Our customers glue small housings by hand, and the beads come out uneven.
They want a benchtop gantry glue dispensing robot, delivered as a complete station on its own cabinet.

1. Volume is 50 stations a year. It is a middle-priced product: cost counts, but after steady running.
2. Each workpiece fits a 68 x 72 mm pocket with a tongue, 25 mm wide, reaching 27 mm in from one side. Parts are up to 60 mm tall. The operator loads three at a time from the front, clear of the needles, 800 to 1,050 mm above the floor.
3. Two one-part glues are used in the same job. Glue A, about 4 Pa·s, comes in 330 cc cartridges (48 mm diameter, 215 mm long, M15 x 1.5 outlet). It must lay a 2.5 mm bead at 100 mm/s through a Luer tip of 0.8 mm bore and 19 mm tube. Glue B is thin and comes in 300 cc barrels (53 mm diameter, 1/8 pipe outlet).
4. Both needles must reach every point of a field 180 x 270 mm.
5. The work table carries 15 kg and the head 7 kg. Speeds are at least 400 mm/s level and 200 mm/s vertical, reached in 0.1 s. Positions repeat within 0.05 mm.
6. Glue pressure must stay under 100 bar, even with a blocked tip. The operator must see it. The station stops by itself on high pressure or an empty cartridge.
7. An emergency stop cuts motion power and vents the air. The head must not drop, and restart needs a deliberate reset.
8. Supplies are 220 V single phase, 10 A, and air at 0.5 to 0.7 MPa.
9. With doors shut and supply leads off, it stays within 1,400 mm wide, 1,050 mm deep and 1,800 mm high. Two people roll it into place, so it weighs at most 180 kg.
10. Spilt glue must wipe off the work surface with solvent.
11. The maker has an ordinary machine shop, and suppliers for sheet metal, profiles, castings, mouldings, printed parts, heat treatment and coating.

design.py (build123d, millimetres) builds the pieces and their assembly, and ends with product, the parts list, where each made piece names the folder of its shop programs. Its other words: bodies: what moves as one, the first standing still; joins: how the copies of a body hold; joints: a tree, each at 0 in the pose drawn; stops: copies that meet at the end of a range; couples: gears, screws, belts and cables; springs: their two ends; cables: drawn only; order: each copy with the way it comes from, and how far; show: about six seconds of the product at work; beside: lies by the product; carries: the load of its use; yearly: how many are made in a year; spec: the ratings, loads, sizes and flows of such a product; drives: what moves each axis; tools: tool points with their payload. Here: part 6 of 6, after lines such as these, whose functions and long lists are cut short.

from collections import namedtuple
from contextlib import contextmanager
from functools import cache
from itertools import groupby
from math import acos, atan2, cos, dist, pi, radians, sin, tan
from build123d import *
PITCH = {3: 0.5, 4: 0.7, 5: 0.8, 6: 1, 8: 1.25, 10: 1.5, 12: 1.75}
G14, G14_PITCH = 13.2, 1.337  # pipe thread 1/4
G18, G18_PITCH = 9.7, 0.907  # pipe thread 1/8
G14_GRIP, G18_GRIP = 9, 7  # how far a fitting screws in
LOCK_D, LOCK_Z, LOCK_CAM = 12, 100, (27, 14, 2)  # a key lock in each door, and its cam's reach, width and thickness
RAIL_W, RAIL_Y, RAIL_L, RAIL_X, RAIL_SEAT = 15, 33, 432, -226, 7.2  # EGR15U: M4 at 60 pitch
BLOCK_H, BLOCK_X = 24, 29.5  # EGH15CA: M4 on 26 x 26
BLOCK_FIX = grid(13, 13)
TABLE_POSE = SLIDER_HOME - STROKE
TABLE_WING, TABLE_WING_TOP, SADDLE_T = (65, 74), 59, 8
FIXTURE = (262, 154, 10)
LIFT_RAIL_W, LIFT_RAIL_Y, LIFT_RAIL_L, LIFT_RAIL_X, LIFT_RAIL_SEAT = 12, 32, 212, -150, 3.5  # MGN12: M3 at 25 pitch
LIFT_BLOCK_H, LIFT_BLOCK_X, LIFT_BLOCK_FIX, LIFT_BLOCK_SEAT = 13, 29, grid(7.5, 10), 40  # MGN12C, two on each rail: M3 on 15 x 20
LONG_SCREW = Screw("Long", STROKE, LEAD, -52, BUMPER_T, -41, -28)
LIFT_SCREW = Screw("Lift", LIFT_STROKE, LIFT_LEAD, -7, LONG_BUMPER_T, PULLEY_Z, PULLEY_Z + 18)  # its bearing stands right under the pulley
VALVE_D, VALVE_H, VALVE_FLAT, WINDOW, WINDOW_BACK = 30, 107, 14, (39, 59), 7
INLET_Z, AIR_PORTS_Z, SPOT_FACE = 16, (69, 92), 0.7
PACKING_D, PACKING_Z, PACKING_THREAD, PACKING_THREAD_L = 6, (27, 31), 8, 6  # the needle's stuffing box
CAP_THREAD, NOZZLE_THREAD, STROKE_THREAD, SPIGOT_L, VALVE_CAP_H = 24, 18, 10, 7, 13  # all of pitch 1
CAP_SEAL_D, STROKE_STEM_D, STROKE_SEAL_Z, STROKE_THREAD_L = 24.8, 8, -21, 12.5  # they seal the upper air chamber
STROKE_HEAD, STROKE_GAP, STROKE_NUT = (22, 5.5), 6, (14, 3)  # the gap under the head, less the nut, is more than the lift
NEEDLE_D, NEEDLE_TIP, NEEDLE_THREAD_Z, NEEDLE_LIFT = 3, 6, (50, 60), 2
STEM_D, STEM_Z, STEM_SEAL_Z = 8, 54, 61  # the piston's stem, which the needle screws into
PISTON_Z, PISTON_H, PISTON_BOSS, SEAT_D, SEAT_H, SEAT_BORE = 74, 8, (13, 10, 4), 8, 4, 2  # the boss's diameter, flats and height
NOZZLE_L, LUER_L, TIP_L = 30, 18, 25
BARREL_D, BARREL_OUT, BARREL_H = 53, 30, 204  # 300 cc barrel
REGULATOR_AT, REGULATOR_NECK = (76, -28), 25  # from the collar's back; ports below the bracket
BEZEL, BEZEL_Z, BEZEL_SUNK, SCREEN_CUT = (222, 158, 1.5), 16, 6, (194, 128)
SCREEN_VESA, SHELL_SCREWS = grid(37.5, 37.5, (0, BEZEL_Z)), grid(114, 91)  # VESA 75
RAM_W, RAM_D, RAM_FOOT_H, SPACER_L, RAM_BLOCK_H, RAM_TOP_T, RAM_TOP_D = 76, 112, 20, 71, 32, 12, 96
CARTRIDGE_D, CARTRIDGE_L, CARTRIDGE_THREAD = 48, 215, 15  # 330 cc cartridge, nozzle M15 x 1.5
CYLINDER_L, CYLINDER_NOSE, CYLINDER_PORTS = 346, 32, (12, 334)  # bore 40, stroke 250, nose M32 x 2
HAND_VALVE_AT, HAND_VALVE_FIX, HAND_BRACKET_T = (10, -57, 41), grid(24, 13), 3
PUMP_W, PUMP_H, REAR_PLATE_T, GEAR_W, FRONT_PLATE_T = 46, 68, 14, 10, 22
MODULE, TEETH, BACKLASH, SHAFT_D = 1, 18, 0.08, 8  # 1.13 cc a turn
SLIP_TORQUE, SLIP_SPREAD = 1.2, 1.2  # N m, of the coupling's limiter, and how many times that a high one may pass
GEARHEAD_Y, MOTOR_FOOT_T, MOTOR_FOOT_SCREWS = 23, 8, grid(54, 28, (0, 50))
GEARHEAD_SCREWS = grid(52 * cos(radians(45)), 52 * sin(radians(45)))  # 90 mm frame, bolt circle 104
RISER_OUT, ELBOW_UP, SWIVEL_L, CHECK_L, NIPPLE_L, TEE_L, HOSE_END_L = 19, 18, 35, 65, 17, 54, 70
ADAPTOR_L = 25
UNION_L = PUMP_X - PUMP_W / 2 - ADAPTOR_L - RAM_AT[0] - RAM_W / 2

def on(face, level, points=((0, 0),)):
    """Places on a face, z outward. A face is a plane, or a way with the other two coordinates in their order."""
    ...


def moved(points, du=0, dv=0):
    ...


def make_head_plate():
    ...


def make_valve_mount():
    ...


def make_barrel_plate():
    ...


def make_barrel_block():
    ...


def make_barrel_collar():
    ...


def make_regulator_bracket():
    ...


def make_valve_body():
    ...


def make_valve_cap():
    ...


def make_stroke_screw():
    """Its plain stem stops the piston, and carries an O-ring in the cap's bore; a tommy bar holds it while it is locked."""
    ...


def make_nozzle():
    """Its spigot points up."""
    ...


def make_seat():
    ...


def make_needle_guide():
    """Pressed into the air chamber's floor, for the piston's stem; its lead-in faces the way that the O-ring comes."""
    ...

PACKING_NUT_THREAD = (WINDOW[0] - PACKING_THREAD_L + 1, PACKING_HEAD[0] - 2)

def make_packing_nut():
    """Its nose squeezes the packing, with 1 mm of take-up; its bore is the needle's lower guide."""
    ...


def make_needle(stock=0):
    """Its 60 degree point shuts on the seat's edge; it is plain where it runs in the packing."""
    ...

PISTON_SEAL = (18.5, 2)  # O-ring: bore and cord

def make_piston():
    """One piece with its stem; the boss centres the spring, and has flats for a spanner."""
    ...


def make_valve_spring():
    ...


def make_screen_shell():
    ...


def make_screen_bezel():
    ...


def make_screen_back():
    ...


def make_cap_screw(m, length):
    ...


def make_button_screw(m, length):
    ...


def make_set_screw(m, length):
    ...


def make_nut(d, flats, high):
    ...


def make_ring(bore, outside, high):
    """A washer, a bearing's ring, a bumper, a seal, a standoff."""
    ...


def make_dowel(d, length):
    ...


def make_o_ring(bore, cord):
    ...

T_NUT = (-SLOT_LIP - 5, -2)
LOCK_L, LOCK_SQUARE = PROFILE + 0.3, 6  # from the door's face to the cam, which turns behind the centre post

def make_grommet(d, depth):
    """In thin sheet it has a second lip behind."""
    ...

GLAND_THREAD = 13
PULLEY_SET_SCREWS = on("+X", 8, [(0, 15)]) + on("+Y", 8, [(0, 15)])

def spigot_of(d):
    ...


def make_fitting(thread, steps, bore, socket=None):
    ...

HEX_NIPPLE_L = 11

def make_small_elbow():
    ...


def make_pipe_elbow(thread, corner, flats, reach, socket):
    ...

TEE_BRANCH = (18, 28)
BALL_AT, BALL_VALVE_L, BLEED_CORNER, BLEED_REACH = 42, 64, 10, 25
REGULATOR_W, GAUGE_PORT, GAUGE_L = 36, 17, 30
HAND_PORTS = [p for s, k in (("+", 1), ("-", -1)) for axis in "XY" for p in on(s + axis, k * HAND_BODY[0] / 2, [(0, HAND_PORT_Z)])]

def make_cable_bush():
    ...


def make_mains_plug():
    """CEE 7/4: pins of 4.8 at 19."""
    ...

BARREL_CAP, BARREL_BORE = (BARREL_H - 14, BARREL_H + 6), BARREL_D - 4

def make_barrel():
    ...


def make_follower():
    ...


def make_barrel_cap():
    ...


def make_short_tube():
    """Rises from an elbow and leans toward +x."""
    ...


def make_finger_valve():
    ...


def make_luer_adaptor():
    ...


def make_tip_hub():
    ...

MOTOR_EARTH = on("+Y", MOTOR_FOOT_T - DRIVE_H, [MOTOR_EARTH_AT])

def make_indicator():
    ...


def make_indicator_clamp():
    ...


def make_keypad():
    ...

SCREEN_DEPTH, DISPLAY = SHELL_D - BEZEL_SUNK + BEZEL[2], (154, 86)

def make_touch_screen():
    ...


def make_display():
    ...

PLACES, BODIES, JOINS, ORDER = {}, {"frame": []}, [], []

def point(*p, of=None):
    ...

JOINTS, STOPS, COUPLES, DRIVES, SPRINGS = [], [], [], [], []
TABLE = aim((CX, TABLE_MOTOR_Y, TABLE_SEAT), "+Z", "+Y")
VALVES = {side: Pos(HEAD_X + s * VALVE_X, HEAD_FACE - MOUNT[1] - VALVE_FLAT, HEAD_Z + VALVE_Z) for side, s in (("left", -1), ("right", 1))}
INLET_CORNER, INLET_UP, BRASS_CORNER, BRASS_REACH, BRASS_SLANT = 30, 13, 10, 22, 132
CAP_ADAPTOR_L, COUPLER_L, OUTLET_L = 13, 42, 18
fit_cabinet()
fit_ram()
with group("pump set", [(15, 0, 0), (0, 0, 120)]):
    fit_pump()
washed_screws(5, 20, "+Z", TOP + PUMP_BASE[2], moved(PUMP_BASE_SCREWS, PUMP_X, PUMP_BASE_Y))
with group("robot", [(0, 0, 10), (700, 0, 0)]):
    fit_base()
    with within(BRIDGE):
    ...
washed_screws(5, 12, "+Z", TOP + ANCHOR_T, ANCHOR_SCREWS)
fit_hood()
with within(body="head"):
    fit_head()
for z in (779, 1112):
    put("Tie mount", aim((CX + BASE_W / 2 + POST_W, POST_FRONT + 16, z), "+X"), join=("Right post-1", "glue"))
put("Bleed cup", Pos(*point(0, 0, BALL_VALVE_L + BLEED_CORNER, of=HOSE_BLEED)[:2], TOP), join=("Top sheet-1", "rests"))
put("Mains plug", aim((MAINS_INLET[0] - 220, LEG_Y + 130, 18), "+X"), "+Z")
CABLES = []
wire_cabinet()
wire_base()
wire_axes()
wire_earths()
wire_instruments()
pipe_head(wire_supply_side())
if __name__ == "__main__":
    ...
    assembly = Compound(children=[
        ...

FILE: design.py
        *[at * make_indicator() for at in PLACES["Pressure indicator"]],  # Pressure indicator
        *[at * make_indicator_clamp() for at in PLACES["Indicator clamp"]],  # Indicator clamp
        *[at * make_keypad() for at in PLACES["Keypad"]],  # Keypad
        *[at * make_cap_screw(3, 12) for at in PLACES["Cap screw M3x12"]],  # Cap screw M3x12
        *[at * make_screen_back() for at in PLACES["Screen back"]],  # Screen back
        *[at * make_grommet(10, 2) for at in PLACES["Grommet 10x2"]],  # Grommet 10x2
        *[at * make_nut(5, 8, 4.7) for at in PLACES["Nut M5"]],  # Nut M5
        *[at * make_screen_shell() for at in PLACES["Screen shell"]],  # Screen shell
        *[at * make_cable_bush() for at in PLACES["Cable bush"]],  # Cable bush
        *[at * make_screen_bezel() for at in PLACES["Screen bezel"]],  # Screen bezel
        *[at * make_touch_screen() for at in PLACES["Touch screen"]],  # Touch screen
        *[at * make_display() for at in PLACES["Display"]],  # Display
        *[at * make_button_screw(4, 16) for at in PLACES["Button screw M4x16"]],  # Button screw M4x16
        *[at * make_head_plate() for at in PLACES["Head plate"]],  # Head plate
        *[at * make_dowel(3, 12) for at in PLACES["Dowel 3x12"]],  # Dowel 3x12
        *[at * make_valve_body() for at in PLACES["Valve body"]],  # Valve body
        *[at * make_ring(NEEDLE_D - 0.3, PACKING_D + 0.2, PACKING_Z[1] - PACKING_Z[0]) for at in PLACES["Needle packing"]],  # Needle packing
        *[at * make_packing_nut() for at in PLACES["Packing nut"]],  # Packing nut
        *[at * make_needle_guide() for at in PLACES["Needle guide"]],  # Needle guide
        *[at * make_o_ring(12, 2.5) for at in PLACES["O-ring 12x2.5"]],  # O-ring 12x2.5
        *[at * make_nozzle() for at in PLACES["Nozzle"]],  # Nozzle
        *[at * make_seat() for at in PLACES["Seat"]],  # Seat
        *[at * make_luer_adaptor() for at in PLACES["Luer adaptor"]],  # Luer adaptor
        *[at * make_tip_hub() for at in PLACES["Metal tip"]],  # Metal tip
        *[at * make_ring(0.8, 1.3, TIP_L - 6) for at in PLACES["Metal tip tube"]],  # Metal tip tube
        *[at * make_needle() for at in PLACES["Needle"]],  # Needle
        *[at * make_nut(3, 5.5, 2.4) for at in PLACES["Nut M3"]],  # Nut M3
        *[at * make_piston() for at in PLACES["Piston"]],  # Piston
        *[at * make_o_ring(*PISTON_SEAL) for at in PLACES["O-ring 18.5x2"]],  # O-ring 18.5x2
        *[at * make_valve_spring() for at in PLACES["Valve spring"]],  # Valve spring
        *[at * make_stroke_screw() for at in PLACES["Stroke screw"]],  # Stroke screw
        *[at * make_nut(STROKE_THREAD, *STROKE_NUT) for at in PLACES["Stroke nut"]],  # Stroke nut
        *[at * make_o_ring(6.4, 1) for at in PLACES["O-ring 6.4x1"]],  # O-ring 6.4x1
        *[at * make_valve_cap() for at in PLACES["Valve cap"]],  # Valve cap
        *[at * make_o_ring(22, 1.5) for at in PLACES["O-ring 22x1.5"]],  # O-ring 22x1.5
        *[at * make_small_elbow() for at in PLACES["Small elbow"]],  # Small elbow
        *[at * make_valve_mount() for at in PLACES["Valve mount"]],  # Valve mount
        *[at * make_tip_hub() for at in PLACES["Pink tip"]],  # Pink tip
        *[at * make_ring(1, 1.3, TIP_L - 6) for at in PLACES["Pink tip tube"]],  # Pink tip tube
        *[at * make_barrel_plate() for at in PLACES["Barrel plate"]],  # Barrel plate
        *[at * make_barrel_block() for at in PLACES["Barrel block"]],  # Barrel block
        *[at * make_cap_screw(5, 50) for at in PLACES["Cap screw M5x50"]],  # Cap screw M5x50
        *[at * make_fitting(G18, ((3, 11), (5, -13), (OUTLET_L - 8, -11)), 4) for at in PLACES["Tube nipple"]],  # Tube nipple
        *[at * make_barrel_collar() for at in PLACES["Barrel collar"]],  # Barrel collar
        *[at * make_regulator_bracket() for at in PLACES["Regulator bracket"]],  # Regulator bracket
        *[at * make_short_tube() for at in PLACES["Short tube"]],  # Short tube
        *[at * make_finger_valve() for at in PLACES["Finger valve"]],  # Finger valve
        *[at * make_barrel() for at in PLACES["Barrel"]],  # Barrel
        *[at * make_follower() for at in PLACES["Follower"]],  # Follower
        *[at * make_barrel_cap() for at in PLACES["Barrel cap"]],  # Barrel cap
        *[at * make_fitting(G18, ((CAP_ADAPTOR_L, -14),), 4, G18) for at in PLACES["Cap adaptor"]],  # Cap adaptor
        *[at * make_fitting(G18, ((3, 11), (10, -14), (8, 13), (7, 16), (6, -10), (COUPLER_L - 34, 7)), 4) for at in PLACES["Quick coupler"]],  # Quick coupler
        *[at * make_set_screw(4, 6) for at in PLACES["Set screw M4x6"]],  # Set screw M4x6
        *[at * make_pipe_elbow(G18, INLET_CORNER, 18, INLET_UP, G14) for at in PLACES["Inlet elbow"]],  # Inlet elbow
        *[at * make_pipe_elbow(G18, BRASS_CORNER, 11, BRASS_REACH, 6) for at in PLACES["Brass elbow"]],  # Brass elbow
        *[at * make_mains_plug() for at in PLACES["Mains plug"]],  # Mains plug
    ])

SILVER, BLACK_ANODISED, RED_ANODISED = "#c6c8ca anodised aluminium", "#1a1a1c anodised aluminium", "#a82a2c anodised aluminium"
STAINLESS, DARK_STEEL = "stainless steel", "#5c5a58 steel"
BLACK, BLACK_PAINT, CHARCOAL, BOX_GREY = "black plastic", "#101012 paint", "#202123 paint", "#c4c4c0 paint"
PANEL_GREY, STRIP_GREY, SWITCHGEAR = "#88898b plastic", "#a9adb6 plastic", "#d4d6d2 plastic"


def made(folder, material, finish, **words):
    return {"folder": folder, "material": material, "finish": finish, **words}


def bought(what, finish, grams, material, **words):
    return {"bought": what, "finish": finish, "grams": grams, "material": material, **words}


def male(d, pitch, start, end):
    return {"male": True, "d": d, "pitch": pitch, "from": [0, 0, start], "to": [0, 0, end]}


def female(d, pitch, start, end):
    return {**male(d, pitch, start, end), "male": False}


def tapped_at(d, places, depth, pitch=None):
    return [{"male": False, "d": d, "pitch": pitch or PITCH[d], "from": point(0, 0, 0, of=p), "to": point(0, 0, -depth, of=p)} for p in places]


def pipe(d):
    return male(d, G14_PITCH if d == G14 else G18_PITCH, 0, -spigot_of(d))


def ports(d, places):
    return tapped_at(d, places, spigot_of(d) + 1, pipe(d)["pitch"])


CC_PER_TURN = 2 * pi * MODULE**2 * TEETH * GEAR_W / 1000
RAM_PER_TURN = 1000 * CC_PER_TURN / (pi / 4 * (CARTRIDGE_D - 2.4) ** 2)  # the plunger follows the pump's draw
PUMP_BAR, AIR_BAR = 50, 7  # the pump's trip pressure is an estimate
SLIP_BAR = round(20 * pi * SLIP_TORQUE * SLIP_SPREAD / CC_PER_TURN)  # the most that the pump can make, under the 100 bar of seal and transmitter

product = {
    "name": "Benchtop gantry glue dispensing robot",
    "yearly": 50,
    "pieces": {
        "Leg": made("leg", "aluminium 6063-T6", SILVER),
        "Side rail": made("side_rail", "aluminium 6063-T6", SILVER),
        "Side panel": made("side_panel", "ABS V0", PANEL_GREY),
        "Long rail": made("long_rail", "aluminium 6063-T6", SILVER),
        "Rear panel": made("rear_panel", "ABS V0", PANEL_GREY),
        "Centre post": made("centre_post", "aluminium 6063-T6", SILVER),
        "Back plate": made("back_plate", "galvanised steel DX51D", "zinc steel"),
        "Cabinet floor": made("cabinet_floor", "aluminium 5052-H32", "aluminium"),
        "Deck": made("deck", "aluminium 5052-H32", "aluminium"),
        "Top sheet": made("top_sheet", "stainless steel 304", "polished stainless steel"),
        "Door panel": made("door_panel", "ABS V0", PANEL_GREY),
        "Door rail": made("door_rail", "aluminium 6063-T6", SILVER),
        "Hinge stile": made("hinge_stile", "aluminium 6063-T6", SILVER),
        "Handle stile": made("handle_stile", "aluminium 6063-T6", SILVER),
        "Ram foot": made("ram_foot", "aluminium 6061-T6", SILVER),
        "Spacer": made("spacer", "aluminium 6061-T6", SILVER),
        "Outlet block": made("outlet_block", "aluminium 6061-T6", SILVER),
        "Cartridge socket": made("cartridge_socket", "aluminium 6061-T6", SILVER),
        "Tie rod": made("tie_rod", "stainless steel 303", STAINLESS),
        "Sleeve": made("sleeve", "aluminium 6063-T6", SILVER),
        "Ram top": made("ram_top", "aluminium 6061-T6", SILVER),
        "Pusher": made("pusher", "acetal (POM)", "white plastic"),
        "Hand valve bracket": made("hand_valve_bracket", "stainless steel 304", STAINLESS),
        "Pump base": made("pump_base", "aluminium 6061-T6", SILVER),
        "Pump rear plate": made("pump_rear_plate", "alloy steel 42CrMo4", DARK_STEEL),
        "Gear plate": made("gear_plate", "tool steel O1", DARK_STEEL),
        "Drive shaft": made("drive_shaft", "stainless steel 420", STAINLESS),
        "Pump gear": made("pump_gear", "stainless steel 420", STAINLESS),
        "Idler shaft": made("idler_shaft", "stainless steel 420", STAINLESS),
        "Pump front plate": made("pump_front_plate", "alloy steel 42CrMo4", DARK_STEEL),
        "Pump stand": made("pump_stand", "aluminium 6061-T6", SILVER),
        "Bed": made("bed", "aluminium 6063-T6", SILVER),
        "Nut block": made("nut_block", "aluminium 6061-T6", SILVER),
        "Bearing block": made("bearing_block", "aluminium 6061-T6", BLACK_ANODISED),
        "Retainer": made("retainer", "stainless steel 304", STAINLESS),
        "Tail block": made("tail_block", "aluminium 6061-T6", BLACK_ANODISED),
        "Table slider": made("table_slider", "aluminium 6061-T6", BLACK_ANODISED),
        "Home flag": made("home_flag", "steel DC01", "zinc steel"),
        "Motor bracket": made("motor_bracket", "aluminium 6061-T6", BLACK_ANODISED),
        "Table cap": made("table_cap", "PA12", BLACK),
        "Table cover": made("table_cover", "aluminium 5052-H32", SILVER),
        "Saddle": made("saddle", "aluminium 6061-T6", BLACK_ANODISED),
        "Fixture": made("fixture", "aluminium 6061-T6", SILVER),
        "Left side": made("left_side", "aluminium 6063-T6", SILVER),
        "Left post": made("left_post", "aluminium 6063-T6", SILVER),
        "Right side": made("right_side", "aluminium 6063-T6", SILVER),
        "Right post": made("right_post", "aluminium 6063-T6", SILVER),
        "Fascia": made("fascia", "aluminium A356", CHARCOAL),
        "Button plate": made("button_plate", "stainless steel 304", STAINLESS),
        "Base floor": made("base_floor", "steel DC01", BLACK_PAINT),
        "Electrics tray": made("electrics_tray", "galvanised steel DX51D", "zinc steel"),
        "IO board": made("io_board", "FR4", "green plastic"),
        "Rear plate": made("rear_plate", "aluminium 5052-H32", BLACK_PAINT),
        "Anchor": made("anchor", "stainless steel 304", STAINLESS),
        "Beam": made("beam", "aluminium 6063-T6", SILVER),
        "Bridge slider": made("bridge_slider", "aluminium 6061-T6", SILVER),
        "Beam cap": made("beam_cap", "PA12", "#2c2d30 plastic"),
        "Beam cover": made("beam_cover", "aluminium 5052-H32", SILVER),
        "Column": made("column", "aluminium 6063-T6", SILVER),
        "Lift slider": made("lift_slider", "aluminium 6061-T6", SILVER),
        "Foot cap": made("foot_cap", "PA12", "#2c2d30 plastic"),
        "Motor plate": made("motor_plate", "aluminium 6061-T6", BLACK_ANODISED),
        "Belt cap": made("belt_cap", "PA12", "#2c2d30 plastic"),
        "Lift cover": made("lift_cover", "aluminium 5052-H32", SILVER),
        "Carriage plate": made("carriage_plate", "aluminium 6061-T6", SILVER),
        "Hood back": made("hood_back", "steel DC01", BLACK_PAINT),
        "Chain tray": made("chain_tray", "aluminium 5052-H32", SILVER),
        "Hood": made("hood", "steel DC01", BLACK_PAINT),
        "Box tray": made("box_tray", "steel DC01", BOX_GREY),
        "Box cover": made("box_cover", "steel DC01", BOX_GREY),
        "Screen arm": made("screen_arm", "mild steel S235", BLACK_PAINT),
        "Arm doubler": made("arm_doubler", "mild steel S235", BLACK_PAINT),
        "Box face": made("box_face", "aluminium 5052-H32", SILVER),
        "Screen back": made("screen_back", "steel DC01", BLACK_PAINT),
        "Screen shell": made("screen_shell", "PA12", "#3c3e42 paint"),
        "Screen bezel": made("screen_bezel", "aluminium 5052-H32", SILVER),
        "Head plate": made("head_plate", "aluminium 6061-T6", SILVER),
        "Valve body": made("valve_body", "aluminium 6061-T6", RED_ANODISED, threads=[female(CAP_THREAD, 1, VALVE_H - 2, VALVE_H - SPIGOT_L - 1), female(NOZZLE_THREAD, 1, 0, SPIGOT_L),
                                                                                     female(PACKING_THREAD, 1, WINDOW[0], WINDOW[0] - PACKING_THREAD_L)]),
        "Packing nut": made("packing_nut", "brass C360", "brass", threads=[male(PACKING_THREAD, 1, *PACKING_NUT_THREAD)]),
        "Needle guide": made("needle_guide", "brass C360", "brass"),
        "Nozzle": made("nozzle", "aluminium 6061-T6", RED_ANODISED, threads=[male(NOZZLE_THREAD, 1, 2, SPIGOT_L)]),
        "Seat": made("seat", "stainless steel 303", STAINLESS),
        "Needle": made("needle", "stainless steel 420", STAINLESS, threads=[male(3, PITCH[3], *NEEDLE_THREAD_Z)]),
        "Piston": made("piston", "stainless steel 303", STAINLESS, threads=[female(3, PITCH[3], STEM_Z - PISTON_Z, NEEDLE_THREAD_Z[1] + 1 - PISTON_Z)]),
        "Valve spring": made("valve_spring", "stainless steel 304", STAINLESS),
        "Stroke screw": made("stroke_screw", "stainless steel 303", STAINLESS, threads=[male(STROKE_THREAD, 1, -2, -STROKE_THREAD_L)]),
        "Valve cap": made("valve_cap", "aluminium 6061-T6", BLACK_ANODISED, threads=[male(CAP_THREAD, 1, -2, -SPIGOT_L), female(STROKE_THREAD, 1, VALVE_CAP_H, VALVE_CAP_H - 9)]),
        "Valve mount": made("valve_mount", "aluminium 6061-T6", SILVER),
        "Barrel plate": made("barrel_plate", "aluminium 6061-T6", SILVER),
        "Barrel block": made("barrel_block", "aluminium 6061-T6", SILVER),
        "Barrel collar": made("barrel_collar", "aluminium 6061-T6", SILVER),
        "Regulator bracket": made("regulator_bracket", "stainless steel 304", STAINLESS),
        "T-nut": bought("T-slot nut, slot 8, M5", "zinc steel", 9, "steel", threads=[female(5, PITCH[5], *T_NUT)]),
        "Cable gland": bought("cable gland M16 x 1.5", BLACK, 8, "PA6", threads=[male(16, 1.5, 0, -GLAND_THREAD)]),
        "Gland nut": bought("gland lock nut M16 x 1.5", BLACK, 2, "PA6", threads=[female(16, 1.5, 0, 4)]),
        "Door catch": bought("double magnetic door catch, 40 N a door", BLACK, 45, "PA6"),
        "Clinch nut M4": {"bought": "CLINCH M4"},
        "DIN rail": bought("DIN rail TS35 x 7.5, cut to 560", "zinc steel", 190, "steel"),
        "Breaker": bought("residual-current circuit breaker 2 pole C10, 30 mA, 230 V, with rail clip", SWITCHGEAR, 220, "PA6"),
        "Contactor": bought("contactor 12 A, coil 24 V, mirror contact, with rail clip", "#44484c plastic", 380, "PA6"),
        "Safety relay": bought("safety relay 24 V, two channels, monitored reset, four contacts, with rail clip", "#e0b820 plastic", 190, "PA6"),
        "Cabinet supply": bought("power supply 230 V to 24 V 2.5 A, with rail clip", SWITCHGEAR, 330, "PC"),
        "PLC": bought("PLC 24 V, 16 inputs, 16 outputs, analogue input and output, with rail clip", SWITCHGEAR, 380, "PC"),
        "Terminal row": bought("terminal blocks, 12 way, 24 A, with rail clip", "#8c9094 plastic", 110, "PA6"),
        "Inverter": bought("inverter 230 V 0.2 kW", "#303236 plastic", 760, "PC"),
        "Mains filter": bought("mains filter 250 V 10 A", "zinc steel", 260, "steel"),
        "Air set": bought("air filter-regulator 1/4, 1 MPa, with bracket", "#b8bcc0 paint", 280, "aluminium"),
        "Dump valve": bought("solenoid dump valve 3/2, 1/4, 1 MPa, 24 V 3 W, with silencer and four-way outlet", "#b8bcc0 paint", 300, "aluminium"),
        "Toothed washer": bought("toothed lock washer DIN 6797 A 4.3", "zinc steel", 0.1, "spring steel"),
        "Earth lug": bought("ring terminal M4, protective earth", "tin", 0.4, "copper"),
        "Caster": bought("levelling caster, 42 wheel, M10 stem", "#d8d4c4 paint", 450, "aluminium", threads=[male(10, PITCH[10], 0, 18)]),
        "Stile cap": bought("profile end cap 30 x 30", "#9a9ca0 plastic", 4, "PA6"),
        "Door handle": bought("bow handle, holes 96", BLACK, 28, "PA6"),
        "Door strike": bought("self-adhesive steel strike plate", "zinc steel", 6, "steel"),
        "Lock body": bought("cam lock M12 x 1, 40 long, with key", "chrome", 17, "zinc", threads=[male(LOCK_D, 1, 0, 2 - LOCK_L)]),
        "Lock plug": bought("cam lock M12 x 1, 40 long, with key", "chrome", 15, "zinc", threads=tapped_at(4, on("-Z", 0.2 - LOCK_L - LOCK_CAM[2]), 10)),
        "Lock ring nut": bought("thin nut M12 x 1 for a cam lock", "zinc steel", 2.5, "steel", threads=[female(LOCK_D, 1, 0, 3)]),
        "Lock cam": bought("straight cam 27 for a cam lock", "zinc steel", 7, "steel"),
        "Frame leaf": bought("profile hinge 30/40", "zinc steel", 45, "zinc"),
        "Door leaf": bought("profile hinge 30/40", "zinc steel", 40, "zinc"),
        "Washer M5": {"bought": "ISO7089 M5", "finish": STAINLESS},
        "Cable tie": bought("cable tie 3 x 100", "white plastic", 0.2, "PA6", flexible=True),
        "Cartridge": bought("adhesive cartridge 330 cc with its plunger, nozzle M15 x 1.5", "white plastic", 380, "HDPE", threads=[male(CARTRIDGE_THREAD, 1.5, 0, -8)]),
        "Bleed valve": bought("ball valve 1/4 with lever, 20 MPa", "zinc steel", 108, "steel", threads=[pipe(G14), *ports(G14, on("+Z", BALL_VALVE_L))]),
        "Bleed lever": bought("ball valve 1/4 with lever, 20 MPa", "#c03028 plastic", 30, "steel"),
        "Bleed cup": bought("polypropylene cup 56 x 66", "white plastic", 19, "PP"),
        "Bleed elbow": bought("nylon compression elbow 1/4 to 6 mm tube", "#2450b8 plastic", 5, "PA6", threads=[pipe(G14)]),
        "Cylinder": bought("air cylinder, bore 40, stroke 250, 1 MPa", STAINLESS, 620, "stainless steel 304", threads=[male(CYLINDER_NOSE, 2, 0, -RAM_TOP_T), *ports(G18, on("+Y", 23, [(0, CYLINDER_PORTS[0])]))]),
        "Cylinder head": bought("air cylinder, bore 40, stroke 250, 1 MPa", "aluminium", 130, "aluminium", threads=ports(G18, on("+Y", 23, [(0, CYLINDER_PORTS[1])]))),
        "Piston rod": bought("air cylinder, bore 40, stroke 250, 1 MPa", "chrome", 480, "steel", threads=[male(14, 1.5, 0, -13)]),
        "Elbow stud": bought("push-in elbow 6 mm, R1/8", "brass", 9, "brass", threads=[pipe(G18)]),
        "Air elbow": bought("push-in elbow 6 mm, R1/8", BLACK, 5, "PBT-GF30"),
        "Reed switch": bought("reed switch 24 V for a round cylinder", "white plastic", 4, "PA6"),
        "Switch band": bought("cable tie 4 x 200", "white plastic", 1, "PA6", flexible=True),
        "Tube tie": bought("cable tie 4 x 200, white", "white plastic", 1, "PA6", flexible=True),
        "Hand valve": bought("rotary hand valve 4/3 with detent, 1 MPa", "#b4b8bc paint", 330, "aluminium", threads=[*tapped_at(5, on("-Z", 0, HAND_VALVE_FIX), 9), *ports(G18, HAND_PORTS)]),
        "Hand valve hub": bought("rotary hand valve 4/3 with detent, 1 MPa", BLACK, 30, "PA6"),
        "Hand lever": bought("rotary hand valve 4/3 with detent, 1 MPa", "chrome", 21, "steel"),
        "Hand grip": bought("rotary hand valve 4/3 with detent, 1 MPa", BLACK, 7, "PA6"),
        "Silencer": bought("sintered silencer 1/8", "bronze", 10, "bronze", threads=[pipe(G18)]),
        "Hex nipple": bought("hexagon nipple 1/8", "brass", 12, "brass", threads=[pipe(G18), male(G18, G18_PITCH, HEX_NIPPLE_L, HEX_NIPPLE_L + G18_GRIP)]),
        "Regulator": bought("air regulator 1/8 with backflow, 0.05 to 0.7 MPa", "#1c1d20 paint", 160, "aluminium", threads=[male(30, 1.5, REGULATOR_NECK, REGULATOR_NECK + 10), *ports(G18, on("+X", REGULATOR_W / 2) + on("-X", -REGULATOR_W / 2) + on("-Y", -GAUGE_PORT))]),
        "Regulator nut": bought("regulator panel nut M30 x 1.5", BLACK, 3, "acetal (POM)", threads=[female(30, 1.5, 0, 6)]),
        "Gauge": bought("pressure gauge 40, 1 MPa, R1/8", "chrome", 55, "steel", threads=[pipe(G18)]),
        "Gauge dial": bought("pressure gauge 40, 1 MPa, R1/8", "white paint", 3, "aluminium"),
        "Gauge pointer": bought("pressure gauge 40, 1 MPa, R1/8", BLACK_PAINT, 0.2, "aluminium"),
        "Shaft seal": bought("pressure shaft seal 8 x 16 x 5, PTFE lip on FKM, 10 MPa", "#5c3c2c rubber", 2, "rubber FKM"),
        "Key": bought("parallel key DIN 6885 A 2 x 2, cut to 9.8", "steel", 0.3, "steel"),
        "Washer M6": {"bought": "ISO7089 M6", "finish": STAINLESS},
        "Motor foot": bought("foot bracket for a 90 frame gear motor, with earth thread", BLACK_PAINT, 480, "aluminium", threads=tapped_at(4, MOTOR_EARTH, MOTOR_FOOT_T)),
        "Gear motor": bought("induction gear motor 60 W 220 V, 90 frame, 15:1", "#2a2b2e paint", 3600, "aluminium", threads=tapped_at(6, on("+Z", 0, GEARHEAD_SCREWS), 14)),
        "Gear motor shaft": bought("induction gear motor 60 W 220 V, 90 frame, 15:1", "steel", 190, "steel"),

        "Pump coupling": bought(f"jaw coupling 40 with torque limiter, slips at {SLIP_TORQUE} N m within 20%, clamp hubs 15 and 8", "aluminium", 220, "aluminium"),
        "Brass adaptor": bought("brass adaptor 1/4", "brass", 55, "brass", threads=[pipe(G14), *ports(G14, on("+Z", ADAPTOR_L))]),
        "Union": bought("swivel union 1/4, 20 MPa", "zinc steel", 135, "steel", threads=[pipe(G14), male(G14, G14_PITCH, UNION_L, UNION_L + G14_GRIP)]),
        "Pipe elbow": bought("steel elbow 1/4, 20 MPa", "zinc steel", 55, "steel", threads=[pipe(G14), *ports(G14, on("+X", ELBOW_UP, [(0, RISER_OUT)]))]),
        "Swivel": bought("swivel adaptor 1/4, 20 MPa", "zinc steel", 55, "steel", threads=[pipe(G14), *ports(G14, on("+Z", SWIVEL_L))]),
        "Check valve": bought("check valve 1/4, 20 MPa", STAINLESS, 105, "stainless steel 304", threads=[pipe(G14), *ports(G14, on("+Z", CHECK_L))]),
        "Pipe nipple": bought("hexagon adaptor 1/4, 20 MPa", "zinc steel", 24, "steel", threads=[pipe(G14), *ports(G14, on("+Z", NIPPLE_L))]),
        "Tee": bought("tee 1/4, 20 MPa", STAINLESS, 115, "stainless steel 304", threads=[pipe(G14), *ports(G14, on("+Z", TEE_L) + on("+X", TEE_BRANCH[0], [(0, TEE_BRANCH[1])]))]),
        "Hose end": bought("crimped swivel hose end 1/4, 20 MPa", "zinc steel", 85, "steel", threads=[pipe(G14)]),
        "Pressure transmitter": bought("pressure transmitter 10 MPa, 24 V, 4 to 20 mA, with plug", STAINLESS, 110, "stainless steel 304", threads=[pipe(G14)]),
        "Transmitter plug": bought("pressure transmitter 10 MPa, 24 V, 4 to 20 mA, with plug", BLACK, 25, "PA6"),
        "Rail": bought(f"linear guide rail EGR15U x {RAIL_L}", "steel", 540, "steel"),
        "Guide block": bought("linear guide block EGH15CA", "steel", 150, "steel", threads=tapped_at(4, on("+Z", BLOCK_H, BLOCK_FIX), 6)),
        "Long ball screw": bought("ball screw 12 x 10, 414 long, ends machined", "steel", 335, "steel", threads=[male(10, 1, LONG_SCREW.bearing, LONG_SCREW.step)]),
        "Long ball nut": bought("ball screw 12 x 10, 414 long, ends machined", "steel", 130, "steel"),
        "Bumper": bought("urethane bumper ring 14 x 28 x 5", "#d8a038 rubber", 3, "rubber"),
        "Long bumper": bought("urethane bumper ring 14 x 28 x 20", "#d8a038 rubber", 11, "rubber"),
        "Thrust shim": bought("shim ring DIN 988 16 x 22 x 0.2, thickness chosen at assembly", "steel", 0.3, "steel"),
        "Thrust outer ring": bought("paired angular contact ball bearing 7900 DF, 10 x 22 x 12", "steel", 12, "steel"),
        "Thrust inner ring": bought("paired angular contact ball bearing 7900 DF, 10 x 22 x 12", "steel", 7, "steel"),
        "Lock nut": bought("bearing lock nut M10 x 1, with locking insert", "blackened steel", 9, "steel", threads=[female(10, 1, 0, 9)]),
        "Tail outer ring": {"bought": "BEARING 608"},
        "Tail inner ring": {"bought": "BEARING 608"},
        "Circlip": bought("circlip DIN 471 8 x 0.8", "blackened steel", 0.2, "spring steel", flexible=True),
        "Servo motor": bought("AC servo motor 100 W 200 V, 40 flange, 17-bit encoder", "#222326 paint", 310, "aluminium"),
        "Servo rotor": bought("AC servo motor 100 W 200 V, 40 flange, 17-bit encoder", "steel", 90, "steel"),
        "Coupling": bought("disc coupling 25 x 28, clamp hubs 8 and 8", "aluminium", 30, "aluminium"),
        "Motor plug": bought("round keyed plug, 4 poles, 250 V 4 A", BLACK, 2, "PA6"),
        "Encoder plug": bought("round keyed plug, 6 poles, 30 V", "nickel", 2, "PA6"),
        "Home sensor": bought("inductive proximity sensor 8 x 8 on its riser, 24 V, senses steel 2.5 mm over its top", "#e07820 plastic", 6, "PBT-GF30"),
        "Yellow button": bought("push button 16 mm, 24 V, yellow", "#e8c818 plastic", 9, "PC", threads=[male(16, 1, 0, -12)]),
        "Button nut": bought("ring nut M16 x 1", BLACK, 1, "PA6", threads=[female(16, 1, 0, 5)]),
        "Green button": bought("push button 16 mm, 24 V, green", "#0c6844 plastic", 9, "PC", threads=[male(16, 1, 0, -12)]),
        "Red button": bought("push button 16 mm, 24 V, red, two contacts", "#b82418 plastic", 9, "PC", threads=[male(16, 1, 0, -12)]),
        "Stop disc": bought("emergency stop legend disc 40", "#e89428 plastic", 1, "PC"),
        "Stop button": bought("emergency stop switch 22 mm, two break contacts, 24 V", "#cc3038 plastic", 40, "PC", threads=[male(22, 1, 0, -16)]),
        "Panel nut": bought("ring nut M22 x 1", BLACK, 2, "PA6", threads=[female(22, 1, 0, 6)]),
        "Round socket": bought("round pendant socket M22 with screw cap", BLACK, 30, "PA6", threads=[male(22, 1, 0, -22)]),
        "D-sub socket": bought("D-sub 9 panel connector", "nickel", 7, "steel"),
        "Jack screw": bought("D-sub jack screw M3", "nickel", 1, "brass", threads=[male(3, PITCH[3], 0, -6)]),
        "D-sub plug": bought("D-sub 9 cable plug with hood", BLACK, 20, "ABS"),
        "Clinch nut M5": {"bought": "CLINCH M5"},
        "Standoff": {"bought": "STANDOFF M3x10"},
        "Servo drive": bought("AC servo drive 230 V 100 W", "#34363a plastic", 600, "PC"),
        "Drive plug": bought("keyed motor plug, 4 poles, 250 V 6 A", "#d8d8d0 plastic", 2, "PA6"),
        "Drive mains plug": bought("keyed mains plug, 3 poles, 250 V 6 A", BLACK, 2, "PA6"),
        "Drive encoder plug": bought("keyed encoder plug, 6 poles, 30 V", "#8a8c90 plastic", 2, "PA6"),
        "Drive command plug": bought("keyed signal plug, 20 poles, 30 V", "#3070c8 plastic", 3, "PA6"),
        "Base supply": bought("power supply 230 V to 24 V 2.2 A", "aluminium", 240, "aluminium"),
        "Motion controller": bought("motion controller 24 V, 3 axes, two RS-232", "#2c4c7c paint", 380, "aluminium"),
        "Terminal strip": bought("covered terminal strip, 6 way, 250 V 20 A", BLACK, 45, "PBT-GF30"),
        "Box strip": bought("covered terminal strip, 12 way, 250 V 20 A", BLACK, 80, "PBT-GF30"),
        "Foot": bought("rubber foot 40 x 21 with steel insert", "black rubber", 30, "rubber"),
        "Fan": bought("fan 60 x 20, 24 V 2 W", BLACK, 50, "PBT-GF30"),
        "Nut M4": {"bought": "ISO4032 M4", "finish": STAINLESS},
        "Lift rail": bought(f"linear guide rail MGNR12 x {LIFT_RAIL_L}", "steel", 138, "steel"),
        "Lift block": bought("linear guide block MGN12C", "steel", 34, "steel", threads=tapped_at(3, on("+Z", LIFT_BLOCK_H, LIFT_BLOCK_FIX), 3.5)),
        "Lift ball screw": bought("ball screw 12 x 5, 238 long, ends machined", "steel", 185, "steel", threads=[male(10, 1, LIFT_SCREW.bearing, LIFT_SCREW.step)]),
        "Lift ball nut": bought("ball screw 12 x 5, 238 long, ends machined", "steel", 130, "steel"),
        "Brake motor": bought("AC servo motor 100 W 200 V, 40 flange, 17-bit encoder, 24 V brake", "#222326 paint", 600, "aluminium"),
        "Brake motor rotor": bought("AC servo motor 100 W 200 V, 40 flange, 17-bit encoder, 24 V brake", "steel", 100, "steel"),
        "Washer M4": {"bought": "ISO7089 M4", "finish": STAINLESS},
        "Chain end": bought("drag chain end bracket 15 x 24", BLACK, 8, "PA6"),
        "Pulley": bought("timing pulley 3M, 20 teeth, bore 8", "aluminium", 10, "aluminium", threads=tapped_at(3, PULLEY_SET_SCREWS, 4)),
        "Belt": bought("timing belt 174-3M-9", "black rubber", 4, "rubber"),
        "Edge trim": bought("rubber edge trim for 2 mm sheet, cut to 218", "black rubber", 2, "rubber"),
        "Solenoid valve": bought("solenoid valve 5/2, 24 V 2.5 W", "#c8ccd0 paint", 120, "aluminium"),
        "Legend plate": bought("legend plate for a 22 mm selector", "aluminium", 3, "aluminium"),
        "Power selector": bought("selector switch 22 mm, 2 pole, 250 V 10 A, lit, with terminal cover", "#8c1420 plastic", 45, "PC", threads=[male(22, 1, 0, -16)]),
        "Tie mount": bought("self-adhesive cable tie mount 20 x 20", BLACK, 1, "PA6"),
        "Pressure indicator": bought("digital panel meter 72 x 36, 24 V, for 4 to 20 mA", "#26282a plastic", 135, "PC"),
        "Indicator clamp": bought("spring clip frame for a 72 x 36 panel meter", BLACK, 8, "acetal (POM)"),
        "Keypad": bought("inverter remote keypad with knob", "#303236 plastic", 45, "PC"),
        "Nut M5": {"bought": "ISO4032 M5", "finish": STAINLESS},
        "Cable bush": bought("push-in cable bush 9 for a 6 mm cable", "nickel", 7, "brass"),
        "Touch screen": bought("touch panel 7 inch, 24 V 10 W", "#1e1f22 plastic", 700, "PC", threads=tapped_at(4, on("-Z", -SCREEN_DEPTH, moved(SCREEN_VESA, 0, -BEZEL_Z)), 8)),
        "Display": bought("touch panel 7 inch, 24 V 10 W", "#7c7e82 plastic", 40, "glass"),
        "Luer adaptor": bought("Luer lock adaptor M6 with gasket", "chrome", 7, "stainless steel 303", threads=[male(6, PITCH[6], 0, -7)]),
        "Metal tip": bought("Luer dispensing tip with brass hub, 18 gauge", "nickel", 2.6, "brass"),
        "Metal tip tube": bought("Luer dispensing tip with brass hub, 18 gauge", STAINLESS, 0.1, "stainless steel 304"),
        "Stroke nut": bought("thin panel nut M10 x 1, 14 across flats", STAINLESS, 2, "stainless steel 304", threads=[female(STROKE_THREAD, 1, 0, STROKE_NUT[1])]),
        "Needle packing": bought("rod packing 3 x 6 x 4, PTFE lips on FKM, 20 MPa", "#5c3c2c rubber", 0.2, "rubber FKM"),
        "Nut M3": {"bought": "ISO4032 M3", "finish": STAINLESS},
        "Serrated screw M4x10": bought("flanged button screw ISO 7380-2 M4 x 10, serrated", "zinc steel", 1.6, "steel", threads=[male(4, PITCH[4], 0, -10)]),
        "Small elbow": bought("push-in elbow 6 mm, M5 with gasket", BLACK, 5, "PBT-GF30", threads=[male(5, PITCH[5], 0, -3)]),
        "Pink tip": bought("Luer dispensing tip, 18 gauge, thin wall", "#e8b0bc plastic", 0.3, "PP"),
        "Pink tip tube": bought("Luer dispensing tip, 18 gauge, thin wall", STAINLESS, 0.1, "stainless steel 304"),
        "Tube nipple": bought("compression fitting R1/8 to 6 mm tube", "brass", 14, "brass", threads=[pipe(G18)]),
        "Short tube": bought("polyurethane air tube 6 x 4, cut to 48", "clear", 1, "TPU"),
        "Finger valve": bought("in-line finger valve, 6 mm push-in", BLACK, 22, "PBT-GF30"),
        "Barrel": bought("dispensing barrel 300 cc", "#d4dce0 plastic", 60, "PP", threads=[pipe(G18), female(BARREL_BORE, 1.5, BARREL_H, BARREL_CAP[0])]),
        "Follower": bought("wiper follower for a 300 cc barrel", "white plastic", 8, "HDPE"),
        "Barrel cap": bought("air cap for a 300 cc barrel", BLACK, 42, "PP", threads=[male(BARREL_BORE, 1.5, BARREL_H, BARREL_CAP[0]), *ports(G18, on("+Z", BARREL_CAP[1]))]),
        "Cap adaptor": bought("brass adaptor 1/8", "brass", 14, "brass", threads=[pipe(G18), *ports(G18, on("+Z", CAP_ADAPTOR_L))]),
        "Quick coupler": bought("quick coupler R1/8 to 6 mm tube", "nickel", 32, "brass", threads=[pipe(G18)]),
        "Inlet elbow": bought("steel elbow R1/8 to 1/4, 20 MPa", "zinc steel", 50, "steel", threads=[pipe(G18), *ports(G14, on("+X", INLET_UP, [(0, INLET_CORNER)]))]),
        "Brass elbow": bought("compression elbow R1/8 to 6 mm tube", "brass", 22, "brass", threads=[pipe(G18)]),
        "Mains plug": bought("mains plug CEE 7/4, 250 V 16 A", BLACK, 45, "PVC"),
        "Button screw M3x6": {"bought": "ISO7380 M3x6", "finish": STAINLESS},
        "Button screw M3x8": {"bought": "ISO7380 M3x8", "finish": STAINLESS},
        "Button screw M4x16": {"bought": "ISO7380 M4x16", "finish": STAINLESS},
        "Button screw M4x30": {"bought": "ISO7380 M4x30", "finish": STAINLESS},
        "Button screw M4x6": {"bought": "ISO7380 M4x6", "finish": STAINLESS},
        "Button screw M4x8": {"bought": "ISO7380 M4x8", "finish": STAINLESS},
        "Button screw M5x12": {"bought": "ISO7380 M5x12", "finish": STAINLESS},
        "Button screw M5x16": {"bought": "ISO7380 M5x16", "finish": STAINLESS},
        "Button screw M5x8": {"bought": "ISO7380 M5x8", "finish": STAINLESS},
        "Button screw M6x20": {"bought": "ISO7380 M6x20", "finish": STAINLESS},
        "Button screw M8x20": {"bought": "ISO7380 M8x20", "finish": STAINLESS},
        "Cap screw M3x10": {"bought": "ISO4762 M3x10", "finish": STAINLESS},
        "Cap screw M3x12": {"bought": "ISO4762 M3x12", "finish": STAINLESS},
        "Cap screw M3x20": {"bought": "ISO4762 M3x20", "finish": STAINLESS},
        "Cap screw M3x30": {"bought": "ISO4762 M3x30", "finish": STAINLESS},
        "Cap screw M3x8": {"bought": "ISO4762 M3x8", "finish": STAINLESS},
        "Cap screw M4x10": {"bought": "ISO4762 M4x10", "finish": STAINLESS},
        "Cap screw M4x12": {"bought": "ISO4762 M4x12", "finish": STAINLESS},
        "Cap screw M4x16": {"bought": "ISO4762 M4x16", "finish": STAINLESS},
        "Cap screw M4x20": {"bought": "ISO4762 M4x20", "finish": STAINLESS},
        "Cap screw M4x35": {"bought": "ISO4762 M4x35", "finish": STAINLESS},
        "Cap screw M5x10": {"bought": "ISO4762 M5x10", "finish": STAINLESS},
        "Cap screw M5x12": {"bought": "ISO4762 M5x12", "finish": STAINLESS},
        "Cap screw M5x16": {"bought": "ISO4762 M5x16", "finish": STAINLESS},
        "Cap screw M5x20": {"bought": "ISO4762 M5x20", "finish": STAINLESS},
        "Cap screw M5x30": {"bought": "ISO4762 M5x30", "finish": STAINLESS},
        "Cap screw M5x35": {"bought": "ISO4762 M5x35", "finish": STAINLESS},
        "Cap screw M5x50": {"bought": "ISO4762 M5x50", "finish": STAINLESS},
        "Cap screw M6x12": {"bought": "ISO4762 M6x12", "finish": STAINLESS},
        "Cap screw M6x16": {"bought": "ISO4762 M6x16", "finish": STAINLESS},
        "Cap screw M6x20": {"bought": "ISO4762 M6x20", "finish": STAINLESS},
        "Cap screw M6x25": {"bought": "ISO4762 M6x25", "finish": STAINLESS},
        "Dowel 3x12": {"bought": "ISO2338 3x12"},
        "Dowel 4x10": {"bought": "ISO2338 4x10"},
        "Dowel 4x40": {"bought": "ISO2338 4x40"},
        "Dowel 5x12": {"bought": "ISO2338 5x12"},
        "Dowel 5x14": {"bought": "ISO2338 5x14"},
        "Grommet 10x2": bought("rubber grommet for a hole of 10, wall 2", "black rubber", 0.2, "rubber"),
        "Grommet 16x8": bought("rubber grommet for a hole of 16, wall 8", "black rubber", 0.8, "rubber"),
        "Grommet 36x13": bought("rubber grommet for a hole of 36, wall 13", "black rubber", 2.7, "rubber"),
        "Grommet 44x7.5": bought("rubber grommet for a hole of 44, wall 7.5", "black rubber", 2.2, "rubber"),
        "Grommet 8x8": bought("rubber grommet for a hole of 8, wall 8", "black rubber", 0.4, "rubber"),
        "O-ring 10x2": {"bought": "ORING 10x2"},
        "O-ring 12x2.5": {"bought": "ORING 12x2.5"},
        "O-ring 18.5x2": {"bought": "ORING 18.5x2"},
        "O-ring 22x1.5": {"bought": "ORING 22x1.5"},
        "O-ring 6.4x1": {"bought": "ORING 6.4x1"},
        "Set screw M3x4": {"bought": "ISO4026 M3x4", "finish": STAINLESS},
        "Set screw M4x6": {"bought": "ISO4026 M4x6", "finish": STAINLESS},
        "Slot strip 106": bought("slot cover strip 8, cut to 106", STRIP_GREY, 1.5, "PP", flexible=True),
        "Slot strip 141": bought("slot cover strip 8, cut to 141", STRIP_GREY, 2.0, "PP", flexible=True),
        "Slot strip 272": bought("slot cover strip 8, cut to 272", STRIP_GREY, 3.9, "PP", flexible=True),
        "Slot strip 500": bought("slot cover strip 8, cut to 500", STRIP_GREY, 7.2, "PP", flexible=True),
        "Slot strip 816": bought("slot cover strip 8, cut to 816", STRIP_GREY, 11.8, "PP", flexible=True),
        "Tapping screw 3.5x16": {"bought": "TAPPING 3.5x16"},
        "Tapping screw 3.5x9.5": {"bought": "TAPPING 3.5x9.5"},
    },
    "bodies": BODIES,
    # Pipe threads are taped; pistons, the cylinder's nose and all screws of the axes go in with thread locker. Neither is listed
    "joins": JOINS,
    # The axes' ranges run from bumper to bumper; the controller keeps each to its stroke, which ends RUN_OUT short of both
    "joints": JOINTS,
    "stops": STOPS,
    "couples": COUPLES,
    "springs": SPRINGS,
    "drives": DRIVES,
    "tools": [
        {"on": "Head plate-1", "at": point(0, 0, 1 - NOZZLE_L - LUER_L - TIP_L, of=VALVES["left"]), "payload_kg": 7},
        {"on": "Fixture-1", "at": point(TABLE_POSE, 0, TABLE_WING_TOP + SADDLE_T + FIXTURE[2], of=TABLE), "payload_kg": 15},
    ],
    # Rails
    #   220 V, 10 A: plug > 30 mA breaker > filter > power selector, both poles > terminal row > cabinet supply, and by the base's terminal strip > base supply
    #   220 V switched, 12 A: terminal row > contactor > inverter (1.4 A), and by the base's terminal strip > three servo drives (held to rated torque, since peaks of 2.8 A each could pass 10 A)
    #   24 V, 2.5 A: cabinet supply > safety relay, PLC; from the PLC on to the instrument box and the solenoids
    #   24 V, 2.2 A: base supply > motion controller, screen (0.4 A, by its D-sub lead), IO board (fused 2 A, makes its own 5 V); both 24 V rails stay on in a stop
    #   earth: its own screw on the back plate > a screw each for deck, pump motor, electrics tray > right side > hood; serrated screws and dowels bond the rest of the base
    # Loads and inputs
    #   table, bridge and lift motor: servo drive 1, 2, 3, by its "motor" plug; their encoders: the same drives, by the "encoder" plug; lift leads run in the drag chain
    #   lift brake (0.3 A) and fan (0.1 A): IO board outputs, blue leads; three home sensors and three buttons: IO board inputs
    #   stop button: two channels of the safety relay, yellow lead; its four contacts drop the contactor, the dump valve and the brake's feed, and tell the PLC
    #   reset: the red button's second contact, blue lead, in series with the contactor's mirror contact; only this pulls the relay in again
    #   pump motor: inverter, black lead; keypad: its own grey lead to the inverter; reed switch: PLC input; two solenoids: PLC outputs through the box strip
    #   pressure transmitter: one 4 to 20 mA loop through the PLC's input and, by the box strip, the indicator; screen: the D-sub lead from the motion controller
    #   the PLC runs the pump only while the left valve is open, and stops it at the trip pressure or on an empty cartridge
    #   link lead: two valve calls to the PLC, the brake's feed, and READY back; when READY falls the controller halts the job and the screen says so
    # Air, 0.7 MPa: air set > dump valve > ram regulator > hand valve > cylinder; > solenoids > needle valves; > head regulator > barrel
    "cables": CABLES,
    "order": ORDER,
    "show": [
        {"move": {"table": 190, "bridge": 52}, "seconds": 1.2},
        {"move": {"lift": -78}, "seconds": 0.7},
        {"move": {"left needle": NEEDLE_LIFT}, "seconds": 0.2},
        *[{"move": {**corner, "pump": 90 * k, "ram": round(-RAM_PER_TURN * k / 4, 2)}, "seconds": 0.6, "steady": True}
          for k, corner in enumerate(({"bridge": 112}, {"table": 130}, {"bridge": 52}, {"table": 190}), 1)],
        {"move": {"left needle": 0, "lift": 0}, "seconds": 0.6},
        {"move": {"table": 0, "bridge": 0}, "seconds": 1.2},
    ],
    "beside": ["Mains plug-1"],
    "carries": [{"on": ["Fixture-1"], "newtons": 150}, {"on": ["Head plate-1"], "newtons": 70}],
    "spec": {
        "grams": 130000,  # an estimate: robot 35 to 50 kg, wired cabinet 55 to 70, ram, pump and instruments 20
        "volts": 220,
        "watts": 700,
        "loads": [{"in": "Valve body-1", "bar": SLIP_BAR}, {"in": "Gear plate-1", "bar": SLIP_BAR}, {"in": "Barrel-1", "bar": AIR_BAR}],
        "flows": [
            {"of": "adhesive", "bar": PUMP_BAR if side == "left" else AIR_BAR, "in": point(0, -13 + G18_GRIP / 2, INLET_Z, of=place), "out": point(0, 0, 1 - NOZZLE_L, of=place),
             "open": {side + " needle": NEEDLE_LIFT}, "shut": {side + " needle": 0}, "bore": 0.8}
            for side, place in VALVES.items()
        ],
    },
}
